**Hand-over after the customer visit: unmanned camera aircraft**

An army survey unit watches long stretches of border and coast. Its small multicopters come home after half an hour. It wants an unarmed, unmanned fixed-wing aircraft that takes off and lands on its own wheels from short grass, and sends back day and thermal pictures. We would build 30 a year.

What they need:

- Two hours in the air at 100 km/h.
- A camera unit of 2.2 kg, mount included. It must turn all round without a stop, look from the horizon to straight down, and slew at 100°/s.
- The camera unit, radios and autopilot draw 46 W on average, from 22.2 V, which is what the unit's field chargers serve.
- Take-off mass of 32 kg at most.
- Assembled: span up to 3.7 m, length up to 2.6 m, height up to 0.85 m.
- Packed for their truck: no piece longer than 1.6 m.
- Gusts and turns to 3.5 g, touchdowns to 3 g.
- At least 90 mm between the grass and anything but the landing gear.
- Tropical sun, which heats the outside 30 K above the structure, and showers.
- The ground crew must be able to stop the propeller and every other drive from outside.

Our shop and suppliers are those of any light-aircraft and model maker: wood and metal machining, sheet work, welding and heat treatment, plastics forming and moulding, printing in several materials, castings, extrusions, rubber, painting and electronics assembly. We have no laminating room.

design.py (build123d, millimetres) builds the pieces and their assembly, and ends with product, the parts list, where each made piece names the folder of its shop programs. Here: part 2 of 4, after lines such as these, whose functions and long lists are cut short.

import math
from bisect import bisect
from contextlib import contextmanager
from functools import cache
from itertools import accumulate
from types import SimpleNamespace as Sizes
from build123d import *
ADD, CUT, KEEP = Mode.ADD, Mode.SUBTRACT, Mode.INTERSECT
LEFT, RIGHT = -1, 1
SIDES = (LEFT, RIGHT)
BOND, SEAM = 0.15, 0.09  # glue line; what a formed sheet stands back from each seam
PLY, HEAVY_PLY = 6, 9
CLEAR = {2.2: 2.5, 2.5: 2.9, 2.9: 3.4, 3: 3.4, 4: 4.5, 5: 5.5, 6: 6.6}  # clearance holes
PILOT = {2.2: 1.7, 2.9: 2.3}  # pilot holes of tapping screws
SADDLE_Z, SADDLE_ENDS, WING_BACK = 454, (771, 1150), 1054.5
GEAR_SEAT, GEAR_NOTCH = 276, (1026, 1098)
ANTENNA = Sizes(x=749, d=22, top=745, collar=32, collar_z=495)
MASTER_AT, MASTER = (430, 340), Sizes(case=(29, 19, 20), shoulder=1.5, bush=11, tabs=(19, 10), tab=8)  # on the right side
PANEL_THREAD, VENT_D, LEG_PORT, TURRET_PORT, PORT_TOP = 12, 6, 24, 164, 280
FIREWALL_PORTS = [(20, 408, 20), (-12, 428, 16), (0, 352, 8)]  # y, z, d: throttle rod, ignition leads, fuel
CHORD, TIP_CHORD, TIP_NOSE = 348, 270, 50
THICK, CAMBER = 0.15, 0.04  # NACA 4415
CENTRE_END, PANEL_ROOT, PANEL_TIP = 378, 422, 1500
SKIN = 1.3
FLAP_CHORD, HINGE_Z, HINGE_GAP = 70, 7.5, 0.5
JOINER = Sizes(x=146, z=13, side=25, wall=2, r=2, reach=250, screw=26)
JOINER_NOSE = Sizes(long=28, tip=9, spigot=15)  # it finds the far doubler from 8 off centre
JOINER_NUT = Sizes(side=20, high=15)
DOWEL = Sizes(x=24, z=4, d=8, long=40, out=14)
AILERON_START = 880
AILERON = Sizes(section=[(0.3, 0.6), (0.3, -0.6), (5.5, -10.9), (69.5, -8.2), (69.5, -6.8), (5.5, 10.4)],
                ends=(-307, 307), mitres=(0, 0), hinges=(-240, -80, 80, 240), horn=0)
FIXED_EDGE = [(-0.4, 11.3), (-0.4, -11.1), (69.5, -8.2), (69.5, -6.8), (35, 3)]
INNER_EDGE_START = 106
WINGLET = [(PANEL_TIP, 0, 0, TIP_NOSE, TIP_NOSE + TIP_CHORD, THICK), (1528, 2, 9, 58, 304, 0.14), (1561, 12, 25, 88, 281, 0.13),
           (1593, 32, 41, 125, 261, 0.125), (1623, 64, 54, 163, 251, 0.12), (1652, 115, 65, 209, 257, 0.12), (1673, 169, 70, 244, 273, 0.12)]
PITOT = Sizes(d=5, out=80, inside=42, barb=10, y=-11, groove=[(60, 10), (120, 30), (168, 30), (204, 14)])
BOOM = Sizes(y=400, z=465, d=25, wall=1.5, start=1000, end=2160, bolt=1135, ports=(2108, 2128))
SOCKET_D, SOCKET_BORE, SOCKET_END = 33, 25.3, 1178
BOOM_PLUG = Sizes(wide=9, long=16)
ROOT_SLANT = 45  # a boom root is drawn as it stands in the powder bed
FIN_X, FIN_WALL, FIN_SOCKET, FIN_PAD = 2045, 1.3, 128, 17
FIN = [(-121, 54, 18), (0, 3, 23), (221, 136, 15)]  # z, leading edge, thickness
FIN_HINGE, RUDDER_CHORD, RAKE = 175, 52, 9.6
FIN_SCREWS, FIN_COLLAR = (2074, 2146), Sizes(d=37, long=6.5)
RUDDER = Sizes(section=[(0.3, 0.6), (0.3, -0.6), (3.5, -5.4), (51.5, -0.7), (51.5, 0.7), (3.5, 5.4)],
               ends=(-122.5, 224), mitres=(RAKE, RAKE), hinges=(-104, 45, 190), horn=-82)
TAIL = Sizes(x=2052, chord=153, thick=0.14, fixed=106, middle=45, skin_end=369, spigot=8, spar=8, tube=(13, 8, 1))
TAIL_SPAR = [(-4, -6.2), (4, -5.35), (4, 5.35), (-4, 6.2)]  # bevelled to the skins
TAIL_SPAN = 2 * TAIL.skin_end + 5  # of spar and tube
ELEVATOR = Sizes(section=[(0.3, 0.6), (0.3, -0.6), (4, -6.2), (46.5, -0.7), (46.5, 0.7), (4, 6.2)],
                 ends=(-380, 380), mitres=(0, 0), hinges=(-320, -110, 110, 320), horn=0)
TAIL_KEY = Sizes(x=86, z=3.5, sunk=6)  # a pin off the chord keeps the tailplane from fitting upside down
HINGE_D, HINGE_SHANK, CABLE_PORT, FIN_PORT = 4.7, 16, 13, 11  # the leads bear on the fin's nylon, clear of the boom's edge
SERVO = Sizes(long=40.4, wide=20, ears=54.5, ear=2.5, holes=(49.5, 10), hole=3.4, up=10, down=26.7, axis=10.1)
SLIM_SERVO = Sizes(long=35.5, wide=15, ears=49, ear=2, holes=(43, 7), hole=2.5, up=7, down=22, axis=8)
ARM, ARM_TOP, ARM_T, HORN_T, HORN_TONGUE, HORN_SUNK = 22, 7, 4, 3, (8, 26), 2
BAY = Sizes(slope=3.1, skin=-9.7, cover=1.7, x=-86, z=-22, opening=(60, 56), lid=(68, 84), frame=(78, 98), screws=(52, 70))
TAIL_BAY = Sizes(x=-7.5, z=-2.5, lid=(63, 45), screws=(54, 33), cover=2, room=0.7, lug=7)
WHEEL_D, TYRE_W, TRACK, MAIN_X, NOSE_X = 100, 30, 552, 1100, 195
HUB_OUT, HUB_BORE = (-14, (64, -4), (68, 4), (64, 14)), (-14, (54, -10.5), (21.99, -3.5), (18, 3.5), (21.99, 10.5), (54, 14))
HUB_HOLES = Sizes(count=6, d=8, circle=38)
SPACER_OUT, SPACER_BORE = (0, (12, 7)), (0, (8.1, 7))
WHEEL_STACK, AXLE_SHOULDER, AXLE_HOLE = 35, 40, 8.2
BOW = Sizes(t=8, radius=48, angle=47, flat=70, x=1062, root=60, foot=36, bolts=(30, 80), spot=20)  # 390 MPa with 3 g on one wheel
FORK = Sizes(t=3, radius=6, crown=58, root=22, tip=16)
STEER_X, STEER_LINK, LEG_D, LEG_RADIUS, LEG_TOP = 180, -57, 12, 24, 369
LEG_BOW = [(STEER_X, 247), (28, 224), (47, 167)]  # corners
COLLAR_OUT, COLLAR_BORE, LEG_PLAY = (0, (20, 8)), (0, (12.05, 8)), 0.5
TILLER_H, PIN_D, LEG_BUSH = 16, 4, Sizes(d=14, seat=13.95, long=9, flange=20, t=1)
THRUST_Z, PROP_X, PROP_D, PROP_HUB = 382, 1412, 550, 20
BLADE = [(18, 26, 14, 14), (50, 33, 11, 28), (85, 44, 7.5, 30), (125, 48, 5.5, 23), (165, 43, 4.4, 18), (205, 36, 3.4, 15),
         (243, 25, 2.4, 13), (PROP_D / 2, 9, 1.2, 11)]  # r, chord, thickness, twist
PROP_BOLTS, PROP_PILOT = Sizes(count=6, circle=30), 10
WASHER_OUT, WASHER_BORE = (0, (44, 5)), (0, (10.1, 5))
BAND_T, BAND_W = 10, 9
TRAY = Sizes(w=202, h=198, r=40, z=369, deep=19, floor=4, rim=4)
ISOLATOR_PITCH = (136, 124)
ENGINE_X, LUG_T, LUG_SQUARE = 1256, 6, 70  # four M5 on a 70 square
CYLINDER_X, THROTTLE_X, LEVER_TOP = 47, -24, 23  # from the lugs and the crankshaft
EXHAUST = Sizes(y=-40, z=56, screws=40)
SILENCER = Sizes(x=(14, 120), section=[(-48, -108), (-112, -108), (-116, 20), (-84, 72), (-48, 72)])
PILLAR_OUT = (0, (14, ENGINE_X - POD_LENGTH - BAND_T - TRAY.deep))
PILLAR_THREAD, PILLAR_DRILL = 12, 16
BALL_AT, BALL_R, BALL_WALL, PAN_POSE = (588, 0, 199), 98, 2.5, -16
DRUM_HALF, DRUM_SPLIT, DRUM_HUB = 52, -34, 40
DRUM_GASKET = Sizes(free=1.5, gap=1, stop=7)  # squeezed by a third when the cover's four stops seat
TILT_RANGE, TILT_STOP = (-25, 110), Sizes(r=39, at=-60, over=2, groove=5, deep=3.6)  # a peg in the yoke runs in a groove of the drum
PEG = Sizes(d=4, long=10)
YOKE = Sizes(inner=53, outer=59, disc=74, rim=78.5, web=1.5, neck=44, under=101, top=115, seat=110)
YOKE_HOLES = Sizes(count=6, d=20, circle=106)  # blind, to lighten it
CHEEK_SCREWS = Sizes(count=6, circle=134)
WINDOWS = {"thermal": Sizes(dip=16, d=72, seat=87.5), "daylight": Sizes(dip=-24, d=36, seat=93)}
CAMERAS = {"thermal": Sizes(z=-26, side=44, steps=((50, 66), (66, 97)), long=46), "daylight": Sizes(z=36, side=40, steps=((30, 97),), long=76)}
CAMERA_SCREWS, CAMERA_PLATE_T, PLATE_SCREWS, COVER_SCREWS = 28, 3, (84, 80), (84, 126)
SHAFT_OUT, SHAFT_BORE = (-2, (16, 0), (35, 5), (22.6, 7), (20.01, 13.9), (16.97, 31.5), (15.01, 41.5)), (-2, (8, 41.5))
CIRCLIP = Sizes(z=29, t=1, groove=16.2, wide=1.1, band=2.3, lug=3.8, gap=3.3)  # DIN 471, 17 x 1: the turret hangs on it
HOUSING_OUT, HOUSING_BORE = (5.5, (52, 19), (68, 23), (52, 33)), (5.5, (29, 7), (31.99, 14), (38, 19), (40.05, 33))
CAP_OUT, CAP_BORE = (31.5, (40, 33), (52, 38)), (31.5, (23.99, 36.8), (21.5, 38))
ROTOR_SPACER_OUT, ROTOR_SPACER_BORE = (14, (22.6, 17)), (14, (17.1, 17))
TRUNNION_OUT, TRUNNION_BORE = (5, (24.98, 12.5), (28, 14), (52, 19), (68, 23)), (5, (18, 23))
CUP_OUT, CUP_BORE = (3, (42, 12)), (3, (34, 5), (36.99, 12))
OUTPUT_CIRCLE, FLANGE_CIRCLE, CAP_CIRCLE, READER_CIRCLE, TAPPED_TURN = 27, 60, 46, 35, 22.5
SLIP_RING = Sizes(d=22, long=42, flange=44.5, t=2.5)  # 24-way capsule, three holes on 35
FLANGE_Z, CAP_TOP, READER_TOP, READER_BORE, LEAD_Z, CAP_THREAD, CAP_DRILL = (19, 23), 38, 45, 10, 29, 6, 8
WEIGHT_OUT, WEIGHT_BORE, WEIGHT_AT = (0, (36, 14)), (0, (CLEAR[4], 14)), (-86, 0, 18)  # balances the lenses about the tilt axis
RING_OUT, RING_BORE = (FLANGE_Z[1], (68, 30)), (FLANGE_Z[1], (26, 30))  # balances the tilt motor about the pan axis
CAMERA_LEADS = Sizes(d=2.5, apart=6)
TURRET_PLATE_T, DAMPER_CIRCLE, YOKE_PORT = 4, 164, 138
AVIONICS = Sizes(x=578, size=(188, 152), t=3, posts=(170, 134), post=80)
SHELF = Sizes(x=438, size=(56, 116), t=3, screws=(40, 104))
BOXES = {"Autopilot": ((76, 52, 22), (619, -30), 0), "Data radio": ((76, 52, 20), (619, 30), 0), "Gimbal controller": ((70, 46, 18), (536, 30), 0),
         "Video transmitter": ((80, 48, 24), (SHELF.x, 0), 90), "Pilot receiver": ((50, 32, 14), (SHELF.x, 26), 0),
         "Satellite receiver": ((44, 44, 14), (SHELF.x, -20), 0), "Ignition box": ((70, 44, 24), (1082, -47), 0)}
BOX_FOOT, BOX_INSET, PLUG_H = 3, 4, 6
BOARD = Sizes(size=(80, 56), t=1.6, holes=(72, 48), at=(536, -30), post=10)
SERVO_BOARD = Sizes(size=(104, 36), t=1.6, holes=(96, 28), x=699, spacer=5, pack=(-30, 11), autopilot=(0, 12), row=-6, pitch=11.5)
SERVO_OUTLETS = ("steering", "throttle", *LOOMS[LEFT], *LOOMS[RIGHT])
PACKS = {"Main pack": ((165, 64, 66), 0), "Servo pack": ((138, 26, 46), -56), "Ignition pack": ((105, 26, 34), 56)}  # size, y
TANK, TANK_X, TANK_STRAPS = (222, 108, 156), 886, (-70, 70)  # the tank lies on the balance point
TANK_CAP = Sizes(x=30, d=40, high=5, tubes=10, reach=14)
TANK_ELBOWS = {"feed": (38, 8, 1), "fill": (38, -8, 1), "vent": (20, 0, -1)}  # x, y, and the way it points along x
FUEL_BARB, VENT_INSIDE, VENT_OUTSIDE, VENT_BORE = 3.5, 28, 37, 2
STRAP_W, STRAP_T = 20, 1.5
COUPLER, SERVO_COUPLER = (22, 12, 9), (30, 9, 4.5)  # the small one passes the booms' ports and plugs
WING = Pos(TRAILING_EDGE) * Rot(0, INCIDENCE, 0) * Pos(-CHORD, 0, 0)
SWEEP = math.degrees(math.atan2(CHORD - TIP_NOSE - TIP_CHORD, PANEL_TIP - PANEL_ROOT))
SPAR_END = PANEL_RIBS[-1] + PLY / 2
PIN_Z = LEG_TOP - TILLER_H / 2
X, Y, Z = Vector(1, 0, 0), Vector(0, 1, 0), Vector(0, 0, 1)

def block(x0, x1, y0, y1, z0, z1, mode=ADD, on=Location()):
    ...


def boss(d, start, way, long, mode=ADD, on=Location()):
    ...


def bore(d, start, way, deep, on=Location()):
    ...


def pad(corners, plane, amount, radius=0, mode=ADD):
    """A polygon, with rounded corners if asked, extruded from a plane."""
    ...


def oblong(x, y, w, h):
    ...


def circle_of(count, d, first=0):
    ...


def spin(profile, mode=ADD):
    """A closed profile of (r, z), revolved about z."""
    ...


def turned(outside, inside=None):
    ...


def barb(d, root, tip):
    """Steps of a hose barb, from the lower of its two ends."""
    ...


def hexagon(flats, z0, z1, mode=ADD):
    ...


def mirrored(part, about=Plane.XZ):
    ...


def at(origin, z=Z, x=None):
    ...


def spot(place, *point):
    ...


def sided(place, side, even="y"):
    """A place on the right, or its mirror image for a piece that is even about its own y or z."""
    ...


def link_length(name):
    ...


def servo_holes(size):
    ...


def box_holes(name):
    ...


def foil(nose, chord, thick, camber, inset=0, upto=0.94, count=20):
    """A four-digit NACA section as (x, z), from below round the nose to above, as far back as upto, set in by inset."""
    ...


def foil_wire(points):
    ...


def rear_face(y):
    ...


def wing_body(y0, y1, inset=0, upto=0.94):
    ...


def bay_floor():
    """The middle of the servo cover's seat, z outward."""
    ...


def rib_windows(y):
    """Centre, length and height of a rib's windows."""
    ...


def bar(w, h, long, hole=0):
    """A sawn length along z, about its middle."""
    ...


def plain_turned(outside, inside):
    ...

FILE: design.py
def make_joiner():
    with BuildPart() as tube:
        with BuildSketch():
            RectangleRounded(JOINER.side, JOINER.side, JOINER.r)
            Rectangle(JOINER.side - 2 * JOINER.wall, JOINER.side - 2 * JOINER.wall, mode=CUT)
        extrude(amount=JOINER.reach, both=True)
        bore(CLEAR[4], (JOINER.side / 2, 0, JOINER.screw), -X, JOINER.wall)
    return tube.part


def make_joiner_nose():
    with BuildPart() as nose:
        for z, side in ((0, JOINER.side), (JOINER_NOSE.long, JOINER_NOSE.tip)):
            with BuildSketch(Plane.XY.offset(z)):
                RectangleRounded(side, side, JOINER.r)
        loft()
        spigot = JOINER.side - 2 * (JOINER.wall + BOND)
        pad(oblong(0, 0, spigot, spigot), Plane.XY, -JOINER_NOSE.spigot, 1)
        bore(spigot - 5, (0, 0, -JOINER_NOSE.spigot), Z, JOINER_NOSE.spigot + 8)
    return nose.part


def make_joiner_nut():
    """Tapped M4, and bonded inside the joiner over the lock screw's hole."""
    return bar(JOINER_NUT.side, JOINER_NUT.side, JOINER_NUT.high, 4)


def boom_root(pitot):
    """The end of the centre panel, about the boom's plane, with the boom's socket."""
    half = (PANEL_ROOT - CENTRE_END) / 2
    socket = WING.inverse() * Pos(0, 0, BOOM.z)
    with BuildPart() as root:
        add(wing_body(-half, half, upto=1))
        boss(SOCKET_D, (BOOM.start, 0, 0), X, SOCKET_END - BOOM.start, on=socket)
        with Locations(socket * at((BOOM.start - 25, 0, 0), X)):
            Cone(8, SOCKET_D / 2, 50)
        for way in (1, -1):  # seats for the cross bolt
            boss(11, (BOOM.bolt, 0, 0), Z * way, SOCKET_D / 2 + 0.5, on=socket)
        bore(SOCKET_BORE, (BOOM.start, 0, 0), X, 200, socket)
        with Locations(socket * at((SOCKET_END, 0, 0), X)):
            Cone(SOCKET_BORE / 2 - 0.2, SOCKET_BORE / 2 + 1.8, 2, mode=CUT)
        bore(CLEAR[4], (BOOM.bolt, 0, -30), Z, 60, socket)
        windows = list(rib_windows(0))
        for x, z, long, tall in windows:
            pad(oblong(x, z, long, tall), Plane.XZ.offset(-half), 2 * half, tall / 2 - 1, CUT)
        block(BOOM.start - 28, BOOM.start, -8, 8, -5, 12, CUT, socket)  # the leads' way into the boom
        pad(oblong(JOINER.x, JOINER.z, JOINER.side + 0.3, JOINER.side + 0.3), Plane.XZ.offset(-half), 2 * half, mode=CUT)
        pad(oblong(106, JOINER.z, 40, 34), Plane.XZ.offset(-half), 2 * half - 3, 8, CUT)  # lightening pocket
        bore(DOWEL.d + 0.1, (DOWEL.x, half, DOWEL.z), -Y, DOWEL.long - DOWEL.out)
        if pitot:
            bore(PITOT.d + 0.1, (-2, PITOT.y, DOWEL.z), X, windows[0][0])
            with BuildSketch(Plane.XZ.offset(half)):  # the hose's way over the joiner
                for a, b in zip(PITOT.groove, PITOT.groove[1:]):
                    SlotCenterPoint((Vector(a) + Vector(b)) / 2, b, 5)
            extrude(amount=-8, mode=CUT)
    with BuildPart() as slanted:
        add(root.part, rotation=(0, ROOT_SLANT, 0))
    return slanted.part


def make_right_boom_root():
    return boom_root(pitot=True)


def make_left_boom_root():
    return mirrored(boom_root(pitot=False))


def winglet_wire(row, inset=0, upto=1, shift=0):
    y, z, cant, nose, tail, thick = row
    lean = math.radians(cant)
    return foil_wire([(x, y + shift - h * math.sin(lean), z + h * math.cos(lean)) for x, h in foil(nose, tail - nose, thick, CAMBER, inset, upto, 14)])


@cache
def make_right_winglet():
    with BuildPart() as spigot:
        extrude(Face(winglet_wire(WINGLET[0], SKIN + BOND, 0.94, 1)), PANEL_TIP + 1 - SPAR_END, dir=-Y)
        block(0, rear_face(PANEL_TIP) - HEAVY_PLY - 1, SPAR_END, PANEL_TIP + 1, -30, 50, KEEP)
    with BuildPart() as room:
        add(Solid.make_loft([winglet_wire((*row[:3], row[3] + 3, *row[4:]), 1.5, 0.78) for row in WINGLET[:4]]))
        block(0, CHORD, PANEL_TIP + 3, 1700, -30, 200, KEEP)
    with BuildPart() as winglet:
        add(Solid.make_loft([winglet_wire(row) for row in WINGLET]))
        add(spigot.part)
        add(room.part, mode=CUT)
        pad(oblong(148, 9.5, 130, 20), Plane.XZ.offset(-SPAR_END), SPAR_END - PANEL_TIP - 5, 9, CUT)  # lets the powder out
    return winglet.part


def make_left_winglet():
    return mirrored(make_right_winglet())


def moulding(section, ends, mitres=(0, 0)):
    """A wooden moulding along z, with mitred ends."""
    pad(section, Plane.XY.offset(ends[0] - 20), ends[1] - ends[0] + 40)
    cuts = [[(x, z + x * math.tan(math.radians(mitre))) for x in (-5, 80)] for z, mitre in zip(ends, mitres)]
    pad(cuts[0] + cuts[1][::-1], Plane.XZ.offset(-20), 40, mode=KEEP)


def horn_slot(size):
    """Corners, in x and z, of the slot for a horn's tongue."""
    return oblong(sum(HORN_TONGUE) / 2, size.horn, HORN_TONGUE[1] - HORN_TONGUE[0] + 3.2, HORN_T + 0.2)


def control_surface(size, horn_side):
    with BuildPart() as surface:
        moulding(size.section, size.ends, size.mitres)
        for z in size.hinges:
            bore(HINGE_D + 0.1, (0, 0, z), X, HINGE_SHANK + 0.5)
            with Locations(at((HINGE_SHANK + 1.2, 0, z), X)):
                Cone((HINGE_D + 0.1) / 2, 0, 1.4, mode=CUT)  # the drill's point
        pad(horn_slot(size), Plane.XZ.offset(horn_side * HORN_SUNK), -horn_side * 20, 1.5, CUT)
    return surface.part


def make_aileron():
    return control_surface(AILERON, -1)


def inner_edge_ends():
    return (0, CENTRE_END - INNER_EDGE_START), (0, 0)


def panel_edge_ends(side):
    long = AILERON_START - PANEL_ROOT
    return ((-long, -0.1), (0, SWEEP)) if side == RIGHT else ((0.1, long), (-SWEEP, 0))


def make_inner_trailing_edge():
    with BuildPart() as edge:
        moulding(FIXED_EDGE, *inner_edge_ends())
    return edge.part


def make_right_trailing_edge():
    with BuildPart() as edge:
        moulding(FIXED_EDGE, *panel_edge_ends(RIGHT))
    return edge.part


def make_left_trailing_edge():
    return mirrored(make_right_trailing_edge(), Plane.XY)


def make_horn():
    """About the hinge line: x aft, y out of the surface."""
    front, back = HORN_TONGUE
    with BuildPart() as horn:
        with BuildSketch() as outline:
            Polygon((front, -HORN_SUNK), (back, -HORN_SUNK), (back, 12), (2, ARM + 5), (-5, ARM + 5), (-5, ARM - 5), (front, 12), align=None)
            fillet(outline.vertices().filter_by(lambda corner: corner.Y > 5), 4)
            with Locations((0, ARM)):
                Circle(1.5, mode=CUT)  # M3
        extrude(amount=HORN_T / 2, both=True)
    return horn.part


def make_servo_frame():
    with BuildPart() as ring:
        with BuildSketch():
            RectangleRounded(*BAY.frame, 6)
            RectangleRounded(*BAY.opening, 2, mode=CUT)
            with GridLocations(*BAY.screws, 2, 2):
                Circle(PILOT[2.2] / 2, mode=CUT)
        extrude(amount=-PLY)
    return ring.part


def aileron_servo():
    """In the bay's frame: it lies on its cover."""
    return at((-link_length("aileron"), BAY.skin + SERVO.wide / 2, HORN_T / 2 - ARM_TOP - SERVO.up), Z, -X)


def make_right_servo_cover():
    floor, servo = bay_floor(), aileron_servo()
    middle = SERVO.axis - SERVO.long / 2
    with BuildPart() as cover:
        pad(oblong(0, 0, *BAY.lid), Plane(floor), BAY.cover, 6)
        for way in (1, -1):  # lugs under the servo's ears
            block(middle + way * (SERVO.long / 2 + 0.3), middle + way * (SERVO.ears / 2 + 1.5), -SERVO.wide / 2, SERVO.wide / 2, -9, 0, on=servo)
        for x, y in servo_holes(SERVO):
            bore(PILOT[2.9], (x, y, 0), -Z, 9, servo)
        block(-10, 10, 0, 20, SERVO.up + ARM_TOP - ARM_T - 1, SERVO.up + ARM_TOP + 1, CUT, servo)  # the arm's slot
        for x, y in oblong(0, 0, *BAY.screws):
            bore(CLEAR[2.2], (x, y, 0), Z, BAY.cover, floor)
    return cover.part


def make_left_servo_cover():
    return mirrored(make_right_servo_cover())


# ======== Booms and tail

def boom_holes():
    """d, start, way, depth: wing bolt, fin screws, elevator lead, rudder lead."""
    r = BOOM.d / 2
    return [(CLEAR[4], (BOOM.bolt - BOOM.start, 0, r), -Z, BOOM.d), *[(CLEAR[4], (x - BOOM.start, r, 0), -Y, BOOM.d) for x in FIN_SCREWS],
            (CABLE_PORT, (BOOM.ports[0] - BOOM.start, r, 0), -Y, BOOM.d), (CABLE_PORT, (BOOM.ports[1] - BOOM.start, 0, -r), Z, 6)]


def make_boom():
    with BuildPart() as tube:
        with BuildSketch(Plane.YZ):
            Circle(BOOM.d / 2)
            Circle(BOOM.d / 2 - BOOM.wall, mode=CUT)
        extrude(amount=BOOM.end - BOOM.start)
        for hole in boom_holes():
            bore(*hole)
    return tube.part


def make_boom_plug():
    """It keeps a cross bolt from crushing the boom; the leads pass on both sides."""
    with BuildPart() as plug:
        Cylinder(BOOM.d / 2 - BOOM.wall - 0.1, BOOM_PLUG.long, rotation=(0, 0, 90))
        chamfer(plug.edges().filter_by(GeomType.CIRCLE), 1)
        Box(BOOM.d, BOOM_PLUG.wide, BOOM_PLUG.long, mode=KEEP)
        bore(CLEAR[4] + 0.3, (-BOOM.d / 2, 0, 0), X, BOOM.d)
    return plug.part


def rudder_frame():
    """In the fin's frame: z up the hinge line, x aft."""
    return Pos(FIN_HINGE, 0, 0) * Rot(0, RAKE, 0)


def tail_servo(name, size):
    """In the hinge's frame; its cover lies toward its -y."""
    return at((-link_length(name), 0, size.horn - HORN_T / 2 + ARM_TOP + SLIM_SERVO.up), -Z, -X)


def cover_seat(servo):
    return servo * at((TAIL_BAY.x, -SLIM_SERVO.wide / 2 - TAIL_BAY.room, TAIL_BAY.z), -Y, X)


def tail_bay(servo):
    """The bed of a slim servo, open toward the servo's -y."""
    s, half = SLIM_SERVO, SLIM_SERVO.wide / 2
    middle, seat = s.axis - s.long / 2, cover_seat(servo)
    pad(oblong(0, 0, *TAIL_BAY.lid), Plane(seat), -4, 3)  # a flat land, so that the cover is drawn onto solid
    block(middle - s.long / 2 - 0.2, middle + s.long / 2 + 0.2, -20, half, -s.down - 0.2, s.up + 0.2, CUT, servo)
    block(middle - s.ears / 2 - 0.3, middle + s.ears / 2 + 0.3, -20, half, -TAIL_BAY.lug - 0.3, s.ear + 2.2, CUT, servo)
    block(-13, 13, -20, 6.8, s.up, s.up + ARM_TOP + 3, CUT, servo)
    pad(oblong(0, 0, TAIL_BAY.lid[0] + 0.6, TAIL_BAY.lid[1] + 0.6), Plane(seat), 6, 3, CUT)
    for x, y in oblong(0, 0, *TAIL_BAY.screws):
        bore(PILOT[2.2], (x, y, 0), -Z, 7, seat)


def fin_body(inset=0):
    wires = []
    for k, (z, nose, thick) in enumerate(FIN):
        chord = FIN_HINGE + RUDDER_CHORD + z * math.tan(math.radians(RAKE)) - nose
        wires.append(foil_wire([(x, y, z + (1 - k) * 1.5 * inset) for x, y in foil(nose, chord, thick / chord, 0, inset, 0.85, 14)]))
    return Solid.make_loft(wires, True)


def tail_body(y0, y1, inset=0, upto=0.9):
    points = foil(0, TAIL.chord, TAIL.thick, 0, inset, upto, 14)
    return Solid.make_loft([foil_wire([(x, y, z) for x, z in points]) for y in (y0, y1)], True)


@cache
def make_right_fin():
    hinge = rudder_frame()
    servo = hinge * tail_servo("rudder", RUDDER)
    ports = [x - FIN_X for x in BOOM.ports]
    with BuildPart() as room:
        add(fin_body(FIN_WALL))
        block(-3, 100, -20, 20, -200, 300, CUT, hinge)
        block(-42, 27, -20, 20, -45, 23, CUT, servo)
        for z in RUDDER.hinges:
            block(-HINGE_SHANK - 3, 0, -20, 20, z - 5, z + 5, CUT, hinge)
        block(-62, -60.5, -20, 20, 0, 180, CUT, hinge)  # spar
    with BuildPart() as socket:
        boss(SOCKET_D, (0, 0, 0), X, FIN_SOCKET)
        fillet(socket.edges().sort_by(Axis.X)[-1], 7)
        boss(FIN_COLLAR.d, (0, 0, 0), X, FIN_COLLAR.long)
        chamfer(socket.edges().sort_by(Axis.X)[0], 1.5)
    with BuildPart() as fin:
        add(fin_body())
        block(-HINGE_GAP, 100, -20, 20, -200, 300, CUT, hinge)
        add(room.part, mode=CUT)
        add(socket.part)
        add(tail_body(-FIN_PAD, -9, upto=TAIL.fixed / TAIL.chord).moved(Pos(TAIL.x - FIN_X, 0, 0)))  # seat of the tailplane
        bore(SOCKET_BORE, (0, 0, 0), X, BOOM.end - FIN_X)
        with Locations(at((0, 0, 0), -X)):
            Cone(SOCKET_BORE / 2 - 0.2, SOCKET_BORE / 2 + 1.8, 2, mode=CUT)
        for x in FIN_SCREWS:
            bore(CLEAR[4], (x - FIN_X, 20, 0), -Y, 40)
            bore(8.5, (x - FIN_X, SOCKET_D / 2 - 1, 0), Y, 5)
        tail_bay(servo)
        for z in RUDDER.hinges:
            bore(HINGE_D + 0.2, (0, 0, z), -X, HINGE_SHANK + 0.5, hinge)
        bore(FIN_PORT, (ports[0], 0, 0), -Y, 20)
        bore(FIN_PORT, (ports[1], 0, 0), -Z, 36)
        bore(PEG.d + 0.4, (TAIL.x + TAIL_KEY.x - FIN_X, 0, TAIL_KEY.z), -Y, 20)
        for z in (-45, 0, 120):  # lets the powder out
            bore(5, (0, 0, z), -X, 5, hinge)
    return fin.part


def make_left_fin():
    return mirrored(make_right_fin())


def make_right_rudder():
    return control_surface(RUDDER, -1)


def make_left_rudder():
    return mirrored(make_right_rudder())


def make_elevator():
    return control_surface(ELEVATOR, -1)


def make_tail_skin():
    half = (TAIL.skin_end - TAIL.middle) / 2
    with BuildPart() as skin:
        add(tail_body(-half, half))
        add(tail_body(-half - 1, half + 1, SKIN), mode=CUT)
        block(-5, TAIL.fixed, SEAM - half, half - SEAM, SEAM, 20, KEEP)
    return skin.part


def tail_spar_seats(y0, y1):
    seat = [(TAIL.fixed - TAIL.spar / 2 + x + math.copysign(0.1, x), z + math.copysign(0.1, z)) for x, z in TAIL_SPAR]
    pad(seat, Plane.XZ.offset(-y1), y1 - y0, mode=CUT)
    bore(TAIL.tube[1] + 0.2, (TAIL.tube[0], y0, 0), Y, y1 - y0)


def elevator_frame():
    return at((TAIL.fixed + HINGE_GAP, 0, 0), -Y, X)


def make_tail_centre():
    reach = TAIL.middle + TAIL.spigot
    with BuildPart() as centre:
        add(tail_body(-TAIL.middle, TAIL.middle, upto=TAIL.fixed / TAIL.chord))
        add(tail_body(-reach, reach, SKIN + BOND, 0.62))
        tail_spar_seats(-reach, reach)
        tail_bay(elevator_frame() * tail_servo("elevator", ELEVATOR))
        pad(oblong(54, 0, 60, 11), Plane.XZ.offset(-reach), reach - 14, 5, CUT)  # lightening pocket
        pad(oblong(54, 0, 30, 11), Plane.XZ.offset(reach), -20, 5, CUT)  # the lead's way
    return centre.part


def make_tail_end_rib():
    """y = 0 at the end of the skins."""
    face, port = BOOM.y - FIN_PAD - TAIL.skin_end, BOOM.ports[0] - TAIL.x
    with BuildPart() as end:
        add(tail_body(0, face, upto=TAIL.fixed / TAIL.chord))
        add(tail_body(-TAIL.spigot, 1, SKIN + BOND, 0.62))
        tail_spar_seats(-TAIL.spigot, 3)
        pad(oblong(port, 0, 46, 11), Plane.XZ.offset(-face), face + TAIL.spigot, 5, CUT)
        for x in FIN_SCREWS:
            bore(5, (x - TAIL.x, face, 0), -Y, 9)  # M4 insert
        bore(PEG.d + 0.1, (TAIL_KEY.x, face, TAIL_KEY.z), -Y, TAIL_KEY.sunk)
        block(port - SERVO_COUPLER[1] / 2, port + SERVO_COUPLER[1] / 2, 0, face, SERVO_COUPLER[2] / 2, 6)  # seat of the elevator's coupler
    return end.part


def make_tail_spar():
    with BuildPart() as spar:
        pad(TAIL_SPAR, Plane.XY.offset(-TAIL_SPAN / 2), TAIL_SPAN)
        for z in ELEVATOR.hinges:
            bore(HINGE_D + 0.1, (TAIL.spar / 2, 0, z), -X, TAIL.spar)
    return spar.part


def make_tail_tube():
    _, d, wall = TAIL.tube
    with BuildPart() as tube:
        Cylinder(d / 2, TAIL_SPAN)
        Hole(d / 2 - wall)
    return tube.part


def make_tail_servo_cover():
    """In the frame of the slim servo that is screwed to it."""
    s, seat = SLIM_SERVO, cover_seat(Location())
    middle = s.axis - s.long / 2
    with BuildPart() as cover:
        pad(oblong(0, 0, *TAIL_BAY.lid), Plane(seat), TAIL_BAY.cover, 3)
        for way in (1, -1):  # lugs under the servo's ears
            block(middle + way * (s.long / 2 + 0.3), middle + way * s.ears / 2, -s.wide / 2 - TAIL_BAY.room, s.wide / 2 - 0.5, -TAIL_BAY.lug, 0)
        for x, y in servo_holes(s):
            bore(PILOT[2.2], (x, y, 0), -Z, TAIL_BAY.lug)
        pad(oblong(0, s.up + ARM_TOP - ARM_T / 2, 21, ARM_T + 2), Plane.XZ, 20, 1, CUT)  # the arm's slot
        for x, y in oblong(0, 0, *TAIL_BAY.screws):
            bore(CLEAR[2.2], (x, y, 0), Z, TAIL_BAY.cover, seat)
    return cover.part


def make_left_tail_servo_cover():
    return mirrored(make_tail_servo_cover())


# ======== Landing gear

def bow_lengths():
    """The flat lengths of a main leg's slope, and of its foot down to the axle."""
    turn, middle = math.radians(BOW.angle), BOW.radius + BOW.t / 2
    slope = ((TRACK - WHEEL_STACK - BOW.t) / 2 - BOW.flat - middle) / math.cos(turn)
    return slope, GEAR_SEAT - BOW.t / 2 - middle - slope * math.sin(turn) - WHEEL_D / 2


def fold(place, x, wide, size, angle):
    """Adds a downward bend at the edge y = 0 of a sheet whose underside is place; gives the place where the sheet goes on."""
    with BuildSketch(Plane(place * Location(Plane.XZ))) as edge:
        with Locations((x, size.t / 2)):
            Rectangle(wide, size.t)
    revolve(edge.sketch, Axis(spot(place, 0, 0, -size.radius), -X), angle)
    return place * Pos(0, 0, -size.radius) * Rot(-angle, 0, 0) * Pos(0, 0, size.radius)


def make_main_bow():
    slope, foot = bow_lengths()
    back = MAIN_X - BOW.x
    with BuildPart() as bow:
        block(-BOW.root / 2, BOW.root / 2, 0, BOW.flat, 0, BOW.t)
        leg = fold(Pos(0, BOW.flat, 0), 0, BOW.root, BOW, BOW.angle)
        pad([(-BOW.root / 2, 0), (BOW.root / 2, 0), (back + BOW.foot / 2, slope), (back - BOW.foot / 2, slope)], Plane(leg), BOW.t)
        ankle = fold(leg * Pos(0, slope, 0), back, BOW.foot, BOW, 90 - BOW.angle)
        half = BOW.foot / 2
        with BuildSketch(Plane(ankle)) as end:  # the foot with its round end
            with BuildLine():
                Polyline((back - half, foot), (back - half, 0), (back + half, 0), (back + half, foot))
                ThreePointArc((back + half, foot), (back, foot + half), (back - half, foot))
            make_face()
        extrude(end.sketch, BOW.t, dir=Plane(ankle).z_dir)
        mirror(about=Plane.XZ)
        for side in SIDES:
            axle = sided(ankle * Pos(back, foot, 0), side)
            bore(AXLE_HOLE, (0, 0, 0), Z, BOW.t, axle)
            bore(BOW.spot, (0, 0, 0), Z, BOW.t + WHEEL_STACK - AXLE_SHOULDER - 1, axle)  # spot face for the axle's washer
        for x, y in oblong(0, 0, *BOW.bolts):
            bore(CLEAR[6], (x, y, 0), Z, BOW.t)
    return bow.part


def make_fork_blade():
    """Half of the nose fork; the crown's underside lies on z = 0."""
    flat, long = WHEEL_STACK / 2 - FORK.radius, FORK.crown - FORK.radius
    with BuildPart() as half:
        block(-FORK.root / 2, FORK.root / 2, 0, flat, 0, FORK.t)
        blade = fold(Pos(0, flat, 0), 0, FORK.root, FORK, 90)
        pad([(-FORK.root / 2, 0), (FORK.root / 2, 0), (FORK.tip / 2, long), (-FORK.tip / 2, long)], Plane(blade), FORK.t)
        boss(FORK.tip, (0, long, 0), Z, FORK.t, on=blade)
        bore(AXLE_HOLE, (0, long, 0), Z, FORK.t, blade)
        bore(LEG_D + 0.2, (0, 0, 0), Z, FORK.t)
    return half.part


def fork_place():
    """The fork's crown, on the line from the axle to the leg's last corner."""
    axle = Vector(NOSE_X, 0, WHEEL_D / 2)
    way = (Vector(LEG_BOW[-1][0], 0, LEG_BOW[-1][1]) - axle).normalized()
    return at(axle + way * FORK.crown, way, Y.cross(way))


def leg_corners():
    """From the top down, about the steering axis."""
    return [Vector(x - STEER_X, 0, z) for x, z in ((STEER_X, LEG_TOP), *LEG_BOW)] + [fork_place().position - X * STEER_X]


def make_nose_leg():
    corners = leg_corners()
    with BuildPart() as leg:
        with BuildLine() as path:
            FilletPolyline(*corners, radius=LEG_RADIUS)
        with BuildSketch(Plane.XY.offset(LEG_TOP)):
            Circle(LEG_D / 2)
        sweep(path=path.line)
        bore(PIN_D, (-LEG_D, 0, PIN_Z), X, 2 * LEG_D)
    return leg.part


def make_leg_collar():
    return plain_turned(COLLAR_OUT, COLLAR_BORE)


def tiller_pin():
    """Start and way of the pin's hole, which lies along the pod when the arm is square to the link."""
    way = X.rotate(Axis.Z, -STEER_LINK)
    return way * -LEG_D - Z * TILLER_H / 2, way


def make_tiller():
    hub, tip = COLLAR_OUT[1][0] / 2, 5
    lean = math.asin((hub - tip) / ARM)
    flank_points = [(hub * math.cos(lean), hub * math.sin(lean)), (tip * math.cos(lean), ARM + tip * math.sin(lean))]
    with BuildPart() as tiller:
        with BuildSketch():
            Circle(hub)
            Polygon(*flank_points, *[(-x, y) for x, y in flank_points[::-1]], align=None)
            with Locations((0, ARM)):
                Circle(tip)
                Circle(1.5, mode=CUT)  # M3
            Circle(COLLAR_BORE[1][0] / 2, mode=CUT)
        extrude(amount=LEG_PLAY - TILLER_H)
        bore(PIN_D, *tiller_pin(), 3 * LEG_D)
    return tiller.part


def make_wheel_hub():
    with BuildPart() as hub:
        turned(HUB_OUT, HUB_BORE)
        with PolarLocations(HUB_HOLES.circle / 2, HUB_HOLES.count):
            Hole(HUB_HOLES.d / 2)
    return hub.part


def make_wheel_spacer():
    return plain_turned(SPACER_OUT, SPACER_BORE)


def make_tyre():
    seat = HUB_OUT[1][0] / 2
    with BuildPart() as tyre:
        with BuildSketch(Plane.XZ) as section:
            with Locations(((seat + WHEEL_D / 2) / 2, 0)):
                Rectangle(WHEEL_D / 2 - seat, TYRE_W)
            fillet(section.vertices().group_by(Axis.X)[-1], 13)
        revolve(axis=Axis.Z)
        Cylinder(HUB_OUT[2][0] / 2, 2 * HUB_OUT[2][1] + 0.6, mode=CUT)
    return tyre.part


def make_axle():
    with BuildPart() as screw:
        turned((-AXLE_SHOULDER - 11, (6, -AXLE_SHOULDER), (7.98, 0), (13, 5.5)))
        hexagon(4, 2.5, 5.5, CUT)
    return screw.part


def make_leg_bush():
    low = LEG_BUSH.t - LEG_BUSH.long
    return plain_turned((low, (LEG_BUSH.d, 0), (LEG_BUSH.flange, LEG_BUSH.t)), (low, (LEG_D + 0.1, LEG_BUSH.t)))


def make_spring_pin():
    return plain_turned((-10, (PIN_D, 10)), (-10, (2.4, 10)))


# ======== Engine. Tray and band lie in the flat, z aft; the engine is drawn about its crankshaft, from its lugs

def make_tray_band():
    with BuildPart() as band:
        with BuildSketch():
            RectangleRounded(TRAY.w, TRAY.h, TRAY.r)
            offset(amount=-BAND_W, mode=CUT)
        extrude(amount=BAND_T)
    return band.part


def tray_holes():
    return ([(y, z - TRAY.z, d) for y, z, d in FIREWALL_PORTS] + [(x, y, CLEAR[6]) for x, y in oblong(0, 0, *ISOLATOR_PITCH)]
            + [(x, y, CLEAR[5]) for x, y in oblong(0, THRUST_Z - TRAY.z, LUG_SQUARE, LUG_SQUARE)])


def make_engine_tray():
    with BuildPart() as tray:
        with BuildSketch():
            RectangleRounded(TRAY.w, TRAY.h, TRAY.r)
        extrude(amount=TRAY.deep)
        with BuildSketch():
            RectangleRounded(TRAY.w - 2 * TRAY.rim, TRAY.h - 2 * TRAY.rim, TRAY.r - TRAY.rim)
        extrude(amount=TRAY.deep - TRAY.floor, mode=CUT)
        for x, y, d in tray_holes():
            bore(d, (x, y, 0), Z, TRAY.deep)
    return tray.part


def make_engine_pillar():
    with BuildPart() as pillar:
        turned(PILLAR_OUT)
        for z, way in ((0, Z), (PILLAR_OUT[1][1], -Z)):
            bore(5, (0, 0, z), way, PILLAR_THREAD)  # M5
            bore(4.2, (0, 0, z), way, PILLAR_DRILL)
    return pillar.part


def make_crankcase():
    with BuildPart() as case:
        for turn in (45, -45):  # lugs
            with BuildSketch(Plane.YZ):
                SlotCenterToCenter(LUG_SQUARE * math.sqrt(2), 17, rotation=turn)
            extrude(amount=LUG_T)
        boss(64, (0, 0, 0), X, 84)
        with Locations(at((103, 0, 0), X)):
            Cone(25, 18, 38)
        block(CYLINDER_X - 28, CYLINDER_X + 28, -26, 26, 0, 38)
        block(-42, 0, -17, 17, -17, 17)  # carburettor
        with Locations(at((-47, 0, 0), X)):
            Cone(17, 11, 10)
        bore(17, (-52, 0, 0), X, 18)
        boss(5, (THROTTLE_X, 0, -17), -Z, 4)  # fuel nipple
        bore(6.1, (THROTTLE_X, 0, 17), -Z, 12)
        bore(15.1, (122, 0, 0), -X, 40)
        for y, z in oblong(0, 0, LUG_SQUARE, LUG_SQUARE):
            bore(CLEAR[5], (0, y, z), X, LUG_T)
    return case.part


def make_cylinder():
    with BuildPart() as barrel:
        pad(oblong(CYLINDER_X, 0, 56, 52), Plane.XY.offset(38), 6, 6)
        boss(50, (CYLINDER_X, 0, 38), Z, 72)
        for z in range(46, 110, 7):  # cooling fins
            pad(oblong(CYLINDER_X, 0, min(60 + (z - 46) * 0.8, 82), 74), Plane.XY.offset(z), 2.5, 14)
        for y in (-30, -22, -14, 14, 22, 30):  # fins of the head
            pad(oblong(CYLINDER_X, 116, 66, 12), Plane.XZ.offset(y - 1.25), 2.5, 1)
        boss(16, (CYLINDER_X, 0, 110), Z, 12)  # spark plug, M10 x 1
        block(CYLINDER_X - 27, CYLINDER_X + 27, EXHAUST.y, 0, EXHAUST.z - 11, EXHAUST.z + 11.5)
        block(CYLINDER_X - 13, CYLINDER_X + 13, EXHAUST.y, -20, EXHAUST.z - 7, EXHAUST.z + 7, CUT)
        for side in SIDES:
            bore(5, (CYLINDER_X + side * EXHAUST.screws / 2, EXHAUST.y, EXHAUST.z), Y, 12)
    return barrel.part


def make_plug_cap():
    with BuildPart() as cap:
        boss(19, (CYLINDER_X, 0, 122), Z, 18)
        fillet(cap.edges().sort_by(Axis.Z)[-1], 5)
    return cap.part


def make_crankshaft():
    """z aft, from the face that drives the propeller."""
    nose = ENGINE_X + 122 - (PROP_X - PROP_HUB / 2)
    with BuildPart() as shaft:
        turned((nose - 39, (15, nose + 0.5), (32, -12), (44, 0), (PROP_PILOT, PROP_HUB + 5)))
        for x, y in circle_of(PROP_BOLTS.count, PROP_BOLTS.circle):
            bore(5, (x, y, 0), -Z, 11.5)
    return shaft.part


def make_throttle_lever():
    with BuildPart() as lever:
        with BuildSketch():
            with Locations((ARM / 2, 0)):
                SlotCenterToCenter(ARM, 9)
            with Locations((ARM, 0)):
                Circle(1.5, mode=CUT)
        extrude(amount=-ARM_T)
        boss(6, (0, 0, 0), -Z, 17)
    return lever.part


def make_silencer():
    x0, x1 = SILENCER.x
    with BuildPart() as can:
        pad(SILENCER.section, Plane.YZ.offset(x0), x1 - x0, 20)
        fillet(can.faces().filter_by(Axis.X).edges(), 17)
        with BuildSketch(Plane.YZ.offset((x0 + x1) / 2)) as seam:  # the weld between its pressed halves
            Polygon(*SILENCER.section[::-1], align=None)
            fillet(seam.vertices(), 20)
            offset(amount=1.5)
        extrude(amount=3, both=True)
        block(CYLINDER_X - 27, CYLINDER_X + 27, EXHAUST.y - 26, EXHAUST.y, EXHAUST.z - 10, EXHAUST.z + 10)
        block(CYLINDER_X - 13, CYLINDER_X + 13, EXHAUST.y - 46, EXHAUST.y, EXHAUST.z - 7, EXHAUST.z + 7, CUT)
        boss(18, (CYLINDER_X, -78, -100), -Z, 12)  # outlet
        bore(15, (CYLINDER_X, -78, -112), Z, 112 + EXHAUST.z)
        for side in SIDES:
            x = CYLINDER_X + side * EXHAUST.screws / 2
            bore(CLEAR[5], (x, EXHAUST.y, EXHAUST.z), -Y, LUG_T)
            bore(10, (x, EXHAUST.y - LUG_T, EXHAUST.z), -Y, 80)
    return can.part


def make_propeller():
    """z aft, about the hub's middle. It pushes when it turns anticlockwise as seen from behind, as the engine does."""
    wires = []
    for r, chord, thick, twist in BLADE:
        place = at((r, 0, 0), -X, -Y) * Rot(0, 0, twist)
        wires.append(foil_wire([spot(place, x, z) for x, z in foil(-0.42 * chord, chord, thick / chord, -CAMBER, count=10)]))
    with BuildPart() as propeller:
        Cylinder(25, PROP_HUB, rotation=(0, 0, 60))
        with PolarLocations(0, 3):
            add(Solid.make_loft(wires))
        Hole(PROP_PILOT / 2 + 0.05)
        with PolarLocations(PROP_BOLTS.circle / 2, PROP_BOLTS.count):
            Hole(2.6)
    return propeller.part


def make_propeller_washer():
    with BuildPart() as washer:
        turned(WASHER_OUT, WASHER_BORE)
        with PolarLocations(PROP_BOLTS.circle / 2, PROP_BOLTS.count):
            Hole(CLEAR[5] / 2)
    return washer.part

# ======== Camera turret. The motor module, which pan and tilt share, is drawn along z from its output face

def make_motor_shaft():
    with BuildPart() as shaft:
        turned(SHAFT_OUT, SHAFT_BORE)
        spin(oblong(CIRCLIP.groove / 2 + 1, CIRCLIP.z + CIRCLIP.t - CIRCLIP.wide / 2, 2, CIRCLIP.wide), CUT)
        with PolarLocations(OUTPUT_CIRCLE / 2, 4, 45):
            Hole(1.5)  # M3
    return shaft.part


def make_motor_housing():
    top = HOUSING_OUT[-1][1]
    with BuildPart() as housing:
        turned(HOUSING_OUT, HOUSING_BORE)
        with PolarLocations(FLANGE_CIRCLE / 2, 4, 45):
            Hole(CLEAR[3] / 2)
        with PolarLocations(FLANGE_CIRCLE / 2, 4, TAPPED_TURN):
            Hole(1.5)  # M3
        for x, y in circle_of(4, CAP_CIRCLE, 45):
            bore(2.5, (x, y, top), -Z, CAP_THREAD)  # M2.5
            bore(2.05, (x, y, top), -Z, CAP_DRILL)
        bore(4, (0, 0, LEAD_Z), X, 30)
    return housing.part


def make_motor_cap():
    with BuildPart() as cap:
        turned(CAP_OUT, CAP_BORE)
        for x, y in circle_of(4, CAP_CIRCLE, 45):
            bore(CLEAR[2.5], (x, y, CAP_TOP), -Z, 10)
        for x, y in circle_of(3, READER_CIRCLE, 90):
            bore(2.5, (x, y, CAP_TOP), -Z, 10)  # M2.5
    return cap.part


def make_rotor_spacer():
    return plain_turned(ROTOR_SPACER_OUT, ROTOR_SPACER_BORE)


def make_circlip():
    inner = CIRCLIP.groove / 2
    with BuildPart() as ring:
        with BuildSketch(Plane.XY.offset(CIRCLIP.z)):
            with Locations((0, 0.2 * CIRCLIP.band)):
                Circle(inner + 0.8 * CIRCLIP.band)  # off centre: it thins toward its lugs
            Rectangle(3 * CIRCLIP.gap, inner + CIRCLIP.lug, align=(Align.CENTER, Align.MAX))
            Circle(inner + CIRCLIP.lug, mode=KEEP)
            Circle(inner, mode=CUT)
            Rectangle(CIRCLIP.gap, 2 * inner, align=(Align.CENTER, Align.MAX), mode=CUT)
            with Locations(*[(side * CIRCLIP.gap, -inner - 1.5) for side in SIDES]):
                Circle(0.85, mode=CUT)  # for the pliers
        extrude(amount=CIRCLIP.t)
    return ring.part


def make_trunnion():
    with BuildPart() as trunnion:
        turned(TRUNNION_OUT, TRUNNION_BORE)
        with PolarLocations(FLANGE_CIRCLE / 2, 4, 45):
            Hole(CLEAR[3] / 2)
    return trunnion.part


def make_balance_ring():
    with BuildPart() as ring:
        turned(RING_OUT, RING_BORE)
        with PolarLocations(FLANGE_CIRCLE / 2, 4, 45):
            Hole(CLEAR[3] / 2)
    return ring.part


def make_bung(d, deep, leads=()):
    """A flanged rubber bung at its free size, for a bore of d."""
    with BuildPart() as bung:
        turned((-deep, (d + 0.4, 0), (d + 4, 1.5)))
        for side in leads:
            bore(CAMERA_LEADS.d, (0, side * CAMERA_LEADS.apart / 2, -deep), Z, deep + 1.5)
    return bung.part


def make_bearing_cup():
    return plain_turned(CUP_OUT, CUP_BORE)


def make_stator():
    return plain_turned((15.4, (37, 19), (40, 27), (37, 30.6)), (15.4, (28, 19), (25.5, 27), (28, 30.6)))


def make_rotor():
    with BuildPart() as rotor:
        turned((17, (24.7, 29)), (17, (17, 29)))
        with Locations((0, 0, 23)), PolarLocations(12.35, 14):
            Box(1.5, 0.5, 12, mode=CUT)  # between the magnets
    return rotor.part


def make_encoder_ring():
    return plain_turned((36.5, (17.6, 38.5), (21, 41.5)), (36.5, (15.04, 41.5)))


def make_encoder_reader():
    with BuildPart() as reader:
        turned((CAP_TOP, (41, READER_TOP)), (CAP_TOP, (22, 42), (READER_BORE, READER_TOP)))
        for x, y in circle_of(3, READER_CIRCLE, 90):
            bore(CLEAR[2.5], (x, y, CAP_TOP), Z, 10)
    return reader.part


def make_slip_ring():
    with BuildPart() as capsule:
        turned((READER_TOP, (SLIP_RING.flange, READER_TOP + SLIP_RING.t), (SLIP_RING.d, READER_TOP + SLIP_RING.long)))
        bore(8, (0, 0, READER_TOP), Z, 12)
        for x, y in circle_of(3, READER_CIRCLE, 90):
            bore(CLEAR[2.5], (x, y, READER_TOP), Z, SLIP_RING.t)
    return capsule.part


def make_slip_ring_rotor():
    return plain_turned((35, (7.9, READER_TOP + 11)), None)


def stop_point(tilt, y):
    """Where the stop's peg lies in the drum when that is tilted."""
    x, z = circle_of(1, 2 * TILT_STOP.r, TILT_STOP.at + tilt)[0]
    return x, y, z


def stop_track(wide, deep):
    """Cuts an arc along the peg's way, from the drum's left face."""
    start, end = TILT_RANGE[0] - TILT_STOP.over, TILT_RANGE[1] + TILT_STOP.over
    with BuildSketch(Plane.XZ.offset(DRUM_HALF)) as track:
        with BuildLine(mode=Mode.PRIVATE):
            way = CenterArc((0, 0), TILT_STOP.r, TILT_STOP.at + start, end - start)
        SlotArc(way, wide)
    extrude(track.sketch, deep, dir=Y, mode=CUT)


def make_yoke():
    thick = YOKE.outer - YOKE.inner
    with BuildPart() as yoke:
        with BuildSketch(Plane.XZ.offset(YOKE.inner)):
            Circle(YOKE.disc)
            Rectangle(YOKE.neck, YOKE.top, align=(Align.CENTER, Align.MIN))
            Circle(HOUSING_OUT[1][0] / 2 + 0.15, mode=CUT)
            with PolarLocations(FLANGE_CIRCLE / 2, 4, 45):
                Circle(2, mode=CUT)  # M3 inserts
            with PolarLocations(CHEEK_SCREWS.circle / 2, CHEEK_SCREWS.count):
                Circle(PILOT[2.9] / 2, mode=CUT)
        extrude(amount=thick)
        with BuildSketch(Plane.XZ.offset(YOKE.inner)):  # a rim that shuts the cheek off from the gap beside the drum
            Circle(YOKE.rim)
            Circle(YOKE.disc - 1, mode=CUT)
        extrude(amount=YOKE.web)
        for x, z in circle_of(YOKE_HOLES.count, YOKE_HOLES.circle, 30):
            bore(YOKE_HOLES.d, (x, -YOKE.outer, z), Y, thick - YOKE.web)
        pad([(-YOKE.inner, 88), (-YOKE.inner, YOKE.under), (-30, YOKE.under)], Plane.YZ.offset(-YOKE.neck / 2), YOKE.neck)  # gusset
        mirror(about=Plane.XZ)
        block(-YOKE.neck / 2, YOKE.neck / 2, -YOKE.outer, YOKE.outer, YOKE.under, YOKE.top)
        block(-3, 3, -YOKE.outer, YOKE.outer, 88, YOKE.seat, CUT)  # the leads' channel
        for side in SIDES:
            block(-3, 3, side * (YOKE.inner + 2), side * YOKE.outer, 60, 88, CUT)
        bore(PEG.d + 0.1, stop_point(0, -YOKE.outer), Y, thick)
        bore(SHAFT_OUT[1][0] + 0.3, (0, 0, YOKE.top), -Z, 20)
        for x, y in circle_of(4, OUTPUT_CIRCLE, 45):
            bore(CLEAR[3], (x, y, YOKE.top), -Z, 20)
            bore(6.5, (x, y, YOKE.seat), -Z, 20)
    return yoke.part


def make_cheek():
    """Along z, with the yoke's neck toward +y."""
    screws = circle_of(CHEEK_SCREWS.count, CHEEK_SCREWS.circle)
    with BuildPart() as room:
        Sphere(BALL_R - 2, rotation=(0, 90, 0))
        for x, y in screws:
            bore(10, (x, y, YOKE.outer), Z, 40)
    with BuildPart() as cheek:
        Sphere(BALL_R, rotation=(0, 90, 0))
        add(room.part, mode=CUT)
        block(-100, 100, -100, 100, YOKE.inner, 100, KEEP)
        block(-YOKE.neck / 2 - 0.4, YOKE.neck / 2 + 0.4, 0, 100, 0, YOKE.outer + 0.3, CUT)
        for x, y in screws:
            bore(CLEAR[2.9], (x, y, YOKE.outer), Z, 40)
            bore(6.5, (x, y, YOKE.outer + 4), Z, 40)
    return cheek.part


def window_place(name):
    dip = math.radians(WINDOWS[name].dip)
    return at((0, 0, 0), (math.cos(dip), 0, -math.sin(dip))) * Pos(0, 0, WINDOWS[name].seat)


@cache
def drum():
    """The tilting middle of the ball, before it is parted."""
    seat = DRUM_SPLIT + CAMERA_PLATE_T
    with BuildPart() as room:
        Sphere(BALL_R - BALL_WALL, rotation=(90, 0, 90))
        block(-100, 100, 3 - DRUM_HALF, DRUM_HALF - 3, -100, 100, KEEP)
        bore(60, (0, DRUM_HUB - 5, 0), Y, 30)  # cup round the tilt motor
        bore(50, (0, -DRUM_HUB, 0), -Y, 30)  # boss of the trunnion's bearing
        stop_track(TILT_STOP.groove + 2 * BALL_WALL, TILT_STOP.deep + BALL_WALL)
        bore(22, WEIGHT_AT, -X, 20)  # boss of the balance weight
        for name, window in WINDOWS.items():
            bore(window.d + 6, (0, 0, -2.5), Z, 20, window_place(name))
        for pitch, x in ((PLATE_SCREWS, seat), (COVER_SCREWS, -100)):
            for y, z in oblong(0, 0, *pitch):
                block(x, seat + 10, y - math.copysign(5, y), math.copysign(60, y), z - 5, z + 5, CUT)
    with BuildPart() as shell:
        Sphere(BALL_R, rotation=(90, 0, 90))
        block(-100, 100, -DRUM_HALF, DRUM_HALF, -100, 100, KEEP)
        add(room.part, mode=CUT)
        bore(55, (0, DRUM_HUB, 0), Y, 30)
        bore(SHAFT_OUT[1][0] + 0.3, (0, DRUM_HUB, 0), -Y, 0.3 - SHAFT_OUT[0])
        stop_track(TILT_STOP.groove, TILT_STOP.deep)
        for x, z in circle_of(4, OUTPUT_CIRCLE, 45):
            bore(CLEAR[3], (x, 0, z), Y, 60)
        bore(34, (0, 0, 0), -Y, 60)
        bore(CUP_OUT[1][0] + 2 * BOND, (0, -DRUM_HUB - CUP_OUT[0], 0), -Y, 20)
        for name, window in WINDOWS.items():
            bore(window.d + 0.4, (0, 0, 0), Z, 20, window_place(name))
            bore(window.d - 6, (0, 0, -5), Z, 20, window_place(name))
        for y, z in oblong(0, 0, *PLATE_SCREWS) + oblong(0, 0, *COVER_SCREWS):
            bore(PILOT[2.9], (DRUM_SPLIT, y, z), X, 14)
    return shell.part


def make_camera_drum():
    with BuildPart() as front:
        add(drum())
        split(bisect_by=Plane.YZ.offset(DRUM_SPLIT), keep=Keep.TOP)
    return front.part


def make_drum_cover():
    with BuildPart() as cover:
        add(drum())
        split(bisect_by=Plane.YZ.offset(DRUM_SPLIT - DRUM_GASKET.gap), keep=Keep.BOTTOM)
        for y, z in oblong(0, 0, *COVER_SCREWS):
            boss(DRUM_GASKET.stop, (DRUM_SPLIT, y, z), -X, DRUM_GASKET.gap)
            bore(CLEAR[2.9], (DRUM_SPLIT, y, z), -X, 60)
            bore(6.5, (DRUM_SPLIT - 3, y, z), -X, 60)
        bore(5, WEIGHT_AT, -X, 7.5)  # M4 insert
    return cover.part


def make_drum_gasket():
    """At its free thickness, in the flat: its x is the ball's y."""
    with BuildPart() as gasket:
        with BuildSketch():
            Circle(math.sqrt(BALL_R ** 2 - (DRUM_SPLIT - DRUM_GASKET.gap) ** 2))
            Rectangle(2 * DRUM_HALF, 2 * BALL_R, mode=KEEP)
            offset(amount=-3, kind=Kind.INTERSECTION, mode=CUT)
        extrude(amount=DRUM_GASKET.free)
    return gasket.part


def make_balance_weight():
    return plain_turned(WEIGHT_OUT, WEIGHT_BORE)


def make_camera_plate():
    with BuildPart() as plate:
        with BuildSketch() as outline:
            Rectangle(PLATE_SCREWS[0] + 11, PLATE_SCREWS[1] + 12)
            with Locations((0, 5)):
                Rectangle(52, 116)
            fillet(outline.vertices(), 3)
            with GridLocations(*PLATE_SCREWS, 2, 2):
                Circle(CLEAR[2.9] / 2, mode=CUT)
            with Locations(*[(0, camera.z) for camera in CAMERAS.values()]), GridLocations(CAMERA_SCREWS, CAMERA_SCREWS, 2, 2):
                Circle(CLEAR[3] / 2, mode=CUT)
        extrude(amount=CAMERA_PLATE_T)
    return plate.part


def camera(size):
    """It looks along z, from its back."""
    with BuildPart() as module:
        pad(oblong(0, 0, size.side, size.side), Plane.XY, size.long, 3)
        turned((size.long - 1, *size.steps))
        d, front = size.steps[-1]
        bore(d - 6, (0, 0, front), -Z, 2)
        block(-size.side / 2 - 3, 0, -6, 6, 27, 35)  # socket
        for x, y in oblong(0, 0, CAMERA_SCREWS, CAMERA_SCREWS):
            bore(3, (x, y, 0), Z, 6)
    return module.part


def make_thermal_camera():
    return camera(CAMERAS["thermal"])


def make_daylight_camera():
    return camera(CAMERAS["daylight"])


def make_thermal_window():
    return plain_turned((0, (WINDOWS["thermal"].d, 2)), None)


def make_daylight_window():
    return plain_turned((0, (WINDOWS["daylight"].d, 2)), None)


def make_turret_plate():
    with BuildPart() as plate:
        with BuildSketch():
            Circle(42)
            for turn in (45, -45):
                SlotCenterToCenter(DAMPER_CIRCLE, 22, rotation=turn)
            Circle(HOUSING_OUT[-1][0] / 2 + 0.15, mode=CUT)
            with PolarLocations(FLANGE_CIRCLE / 2, 4, TAPPED_TURN):
                Circle(CLEAR[3] / 2, mode=CUT)
            with PolarLocations(DAMPER_CIRCLE / 2, 4, 45):
                Circle(CLEAR[4] / 2, mode=CUT)
        extrude(amount=TURRET_PLATE_T)
    return plate.part


# ======== Equipment

def tray_threads():
    holes = [hole for name in ("Autopilot", "Data radio", "Gimbal controller") for hole in box_holes(name)] + oblong(*BOARD.at, *BOARD.holes)
    return [(x - AVIONICS.x, y) for x, y in holes]


def make_avionics_tray():
    with BuildPart() as tray:
        with BuildSketch():
            RectangleRounded(*AVIONICS.size, 8)
            with GridLocations(0, AVIONICS.size[1], 1, 2):
                RectangleRounded(136, 30, 8, mode=CUT)  # the leads pass down here
            with GridLocations(*AVIONICS.posts, 2, 2):
                Circle(CLEAR[4] / 2, mode=CUT)
            with Locations(*tray_threads()):
                Circle(1.5, mode=CUT)  # M3
        extrude(amount=AVIONICS.t)
    return tray.part


def make_receiver_shelf():
    """It is the ground plane of the satellite receiver too."""
    with BuildPart() as shelf:
        with BuildSketch():
            RectangleRounded(*SHELF.size, 6)
            with GridLocations(*SHELF.screws, 2, 2):
                Circle(CLEAR[2.9] / 2, mode=CUT)
            with Locations(*[(x - SHELF.x, y) for name in ("Satellite receiver", "Pilot receiver") for x, y in box_holes(name)]):
                Circle(1.5, mode=CUT)  # M3
        extrude(amount=SHELF.t)
    return shelf.part


def make_board(size):
    with BuildPart() as board:
        with BuildSketch():
            Rectangle(*size.size)
            with GridLocations(*size.holes, 2, 2):
                Circle(1.6, mode=CUT)
        extrude(amount=size.t)
    return board.part


def servo_outlet(name):
    return (SERVO_OUTLETS.index(name) - (len(SERVO_OUTLETS) - 1) / 2) * SERVO_BOARD.pitch, SERVO_BOARD.row


def make_box(name):
    """A cased unit with a foot in each corner and a row of latching sockets on top."""
    long, wide, high = BOXES[name][0]
    with BuildPart() as case:
        pad(oblong(0, 0, long, wide), Plane.XY, high, 2)
        for x, y in oblong(0, 0, long - 2 * BOX_INSET, wide - 2 * BOX_INSET):
            block(x - 4.5, x + 4.5, y - 4.5, y + 4.5, BOX_FOOT, high, CUT)
            bore(CLEAR[3], (x, y, 0), Z, BOX_FOOT)
        block(9 - long / 2, long / 2 - 9, -4, 4, high, high + PLUG_H)
        block(-3, 3, 4, 5.5, high, high + PLUG_H)  # key
    return case.part


def make_pack(name):
    with BuildPart() as pack:
        Box(*PACKS[name][0], align=(Align.CENTER, Align.CENTER, Align.MIN))
        fillet(pack.edges(), 3)
    return pack.part


def make_tank():
    nipple = plain_turned((0, *barb(FUEL_BARB, 0, TANK_CAP.reach)), None)
    with BuildPart() as tank:
        Box(*TANK, align=(Align.CENTER, Align.CENTER, Align.MIN))
        fillet(tank.edges(), 16)
        boss(TANK_CAP.d, (TANK_CAP.x, 0, TANK[2]), Z, TANK_CAP.high)
        for x, y, way in TANK_ELBOWS.values():
            boss(7, (x, y, TANK[2]), Z, TANK_CAP.tubes + 3)
            with Locations(at((x, y, TANK[2] + TANK_CAP.tubes), X * way)):
                add(nipple)
    return tank.part


def make_strap(size, corner=3):
    """Round a thing of that size and the deck under it."""
    _, wide, high = size
    with BuildPart() as strap:
        with BuildSketch(Plane.YZ) as loop:
            with Locations((0, (high - PLY) / 2)):
                Rectangle(wide + 2 * STRAP_T, high + PLY + 2 * STRAP_T)
            fillet(loop.vertices().group_by(Axis.Y)[-1], corner + STRAP_T)
            offset(amount=-STRAP_T, mode=CUT)
        extrude(amount=STRAP_W / 2, both=True)
    return strap.part


def make_coupler(size):
    """The plug half and its latch lie toward +x."""
    long, wide, high = size
    with BuildPart() as pair:
        pad(oblong(0, 0, long, wide), Plane.XY, high, 1)
        block(-2, 8, -2, 2, high, high + 1)
    return pair.part


def make_antenna():
    collar = ANTENNA.collar_z - SADDLE_Z
    return plain_turned((-16, (PANEL_THREAD, 0), (ANTENNA.d, collar), (ANTENNA.collar, collar + 5), (ANTENNA.d, ANTENNA.top - SADDLE_Z)), None)


def make_stop_switch():
    return plain_turned((-22, (10, -10), (PANEL_THREAD, 0), (16, 1.5), (10, 3.5)), None)


def make_fuel_filler():
    return plain_turned((-20, *barb(FUEL_BARB, -10, -20), (PANEL_THREAD, 0), (19, 2), (13, 5)), None)


def make_vent_nipple():
    """Its barb stands above the tank deck."""
    return plain_turned((-VENT_INSIDE, *barb(FUEL_BARB, 10 - VENT_INSIDE, -VENT_INSIDE), (VENT_D, 0), (14, 19), (9, 27), (5, VENT_OUTSIDE)),
                        (-VENT_INSIDE, (VENT_BORE, VENT_OUTSIDE)))


def make_hose_union():
    return plain_turned((-18, (10, -12), (PANEL_THREAD, 0), (15, 4), (10, 12)), (-18, (4, -8), (2.5, 2), (4, 12)))


def make_master_switch():
    """z outward, from the inside of the wall."""
    long, wide, deep = MASTER.case
    back = -MASTER.shoulder - deep
    with BuildPart() as switch:
        pad(oblong(0, 0, long, wide), Plane.XY.offset(back), deep, 1.5)
        turned((-MASTER.shoulder - 1, (16, 0), (PANEL_THREAD, MASTER.bush)))
        with Locations(Pos(0, 0, MASTER.bush - 2) * Rot(0, -10, 0)):
            Cone(2, 2.5, 19, align=(Align.CENTER, Align.CENTER, Align.MIN))
        for x, y in oblong(0, 0, *MASTER.tabs):
            block(x - 0.4, x + 0.4, y - 3.15, y + 3.15, back - MASTER.tab, back)
    return switch.part


def make_pitot_tube():
    """z aft, from the wing's leading edge."""
    return plain_turned((-PITOT.out, (PITOT.d, PITOT.inside), *barb(3, PITOT.inside, PITOT.inside + PITOT.barb)), (-PITOT.out, (1.6, PITOT.inside + PITOT.barb)))


def make_grommet(hole, wall=TRAY.floor):
    return plain_turned((-wall - 1.5, (hole + 3, -wall), (hole, 0), (hole + 3, 1.5)), (-wall - 1.5, (hole - 2.5, 1.5)))


def make_mount(size):
    """A rubber mount with a stud below and a tapped hole above."""
    with BuildPart() as mount:
        turned((-size.stud, (size.m, 0), (size.d, 2), (size.d - 1, size.h - 2), (size.d, size.h)))
        bore(size.m, (0, 0, size.h), -Z, size.nut + 1)
    return mount.part


def make_post(m, flats, long, stud=0):
    with BuildPart() as post:
        hexagon(flats, 0, long)
        bore(m, (0, 0, long), -Z, 3 * m if not stud else long - 2)
        if stud:
            boss(m, (0, 0, 0), -Z, stud)
        else:
            bore(m, (0, 0, 0), Z, 3 * m)
    return post.part


# ======== Servos, links and standard parts

def make_servo(size):
    """The ears' underside lies on z = 0, the output's axis is z."""
    middle = size.axis - size.long / 2
    with BuildPart() as case:
        pad(oblong(middle, 0, size.long, size.wide), Plane.XY.offset(-size.down), size.down + size.up, 1)
        pad(oblong(middle, 0, size.ears, size.wide), Plane.XY, size.ear, 1.5)
        boss(13, (0, 0, size.up), Z, 1.6)
        bore(6, (0, 0, size.up + 1.6), -Z, 6)
        for x, y in servo_holes(size):
            bore(size.hole, (x, y, 0), Z, size.ear)
    return case.part


def make_servo_arm():
    """Output spline with its clamped arm, along x; the arm's top lies on z = 0."""
    with BuildPart() as arm:
        with BuildSketch():
            Circle(5.5)
            with Locations((ARM / 2, 0)):
                SlotCenterToCenter(ARM, 7)
            with Locations((ARM, 0)):
                Circle(1.5, mode=CUT)
        extrude(amount=-ARM_T)
        boss(5.9, (0, 0, 1.5), -Z, ARM_TOP + 5.5)
    return arm.part
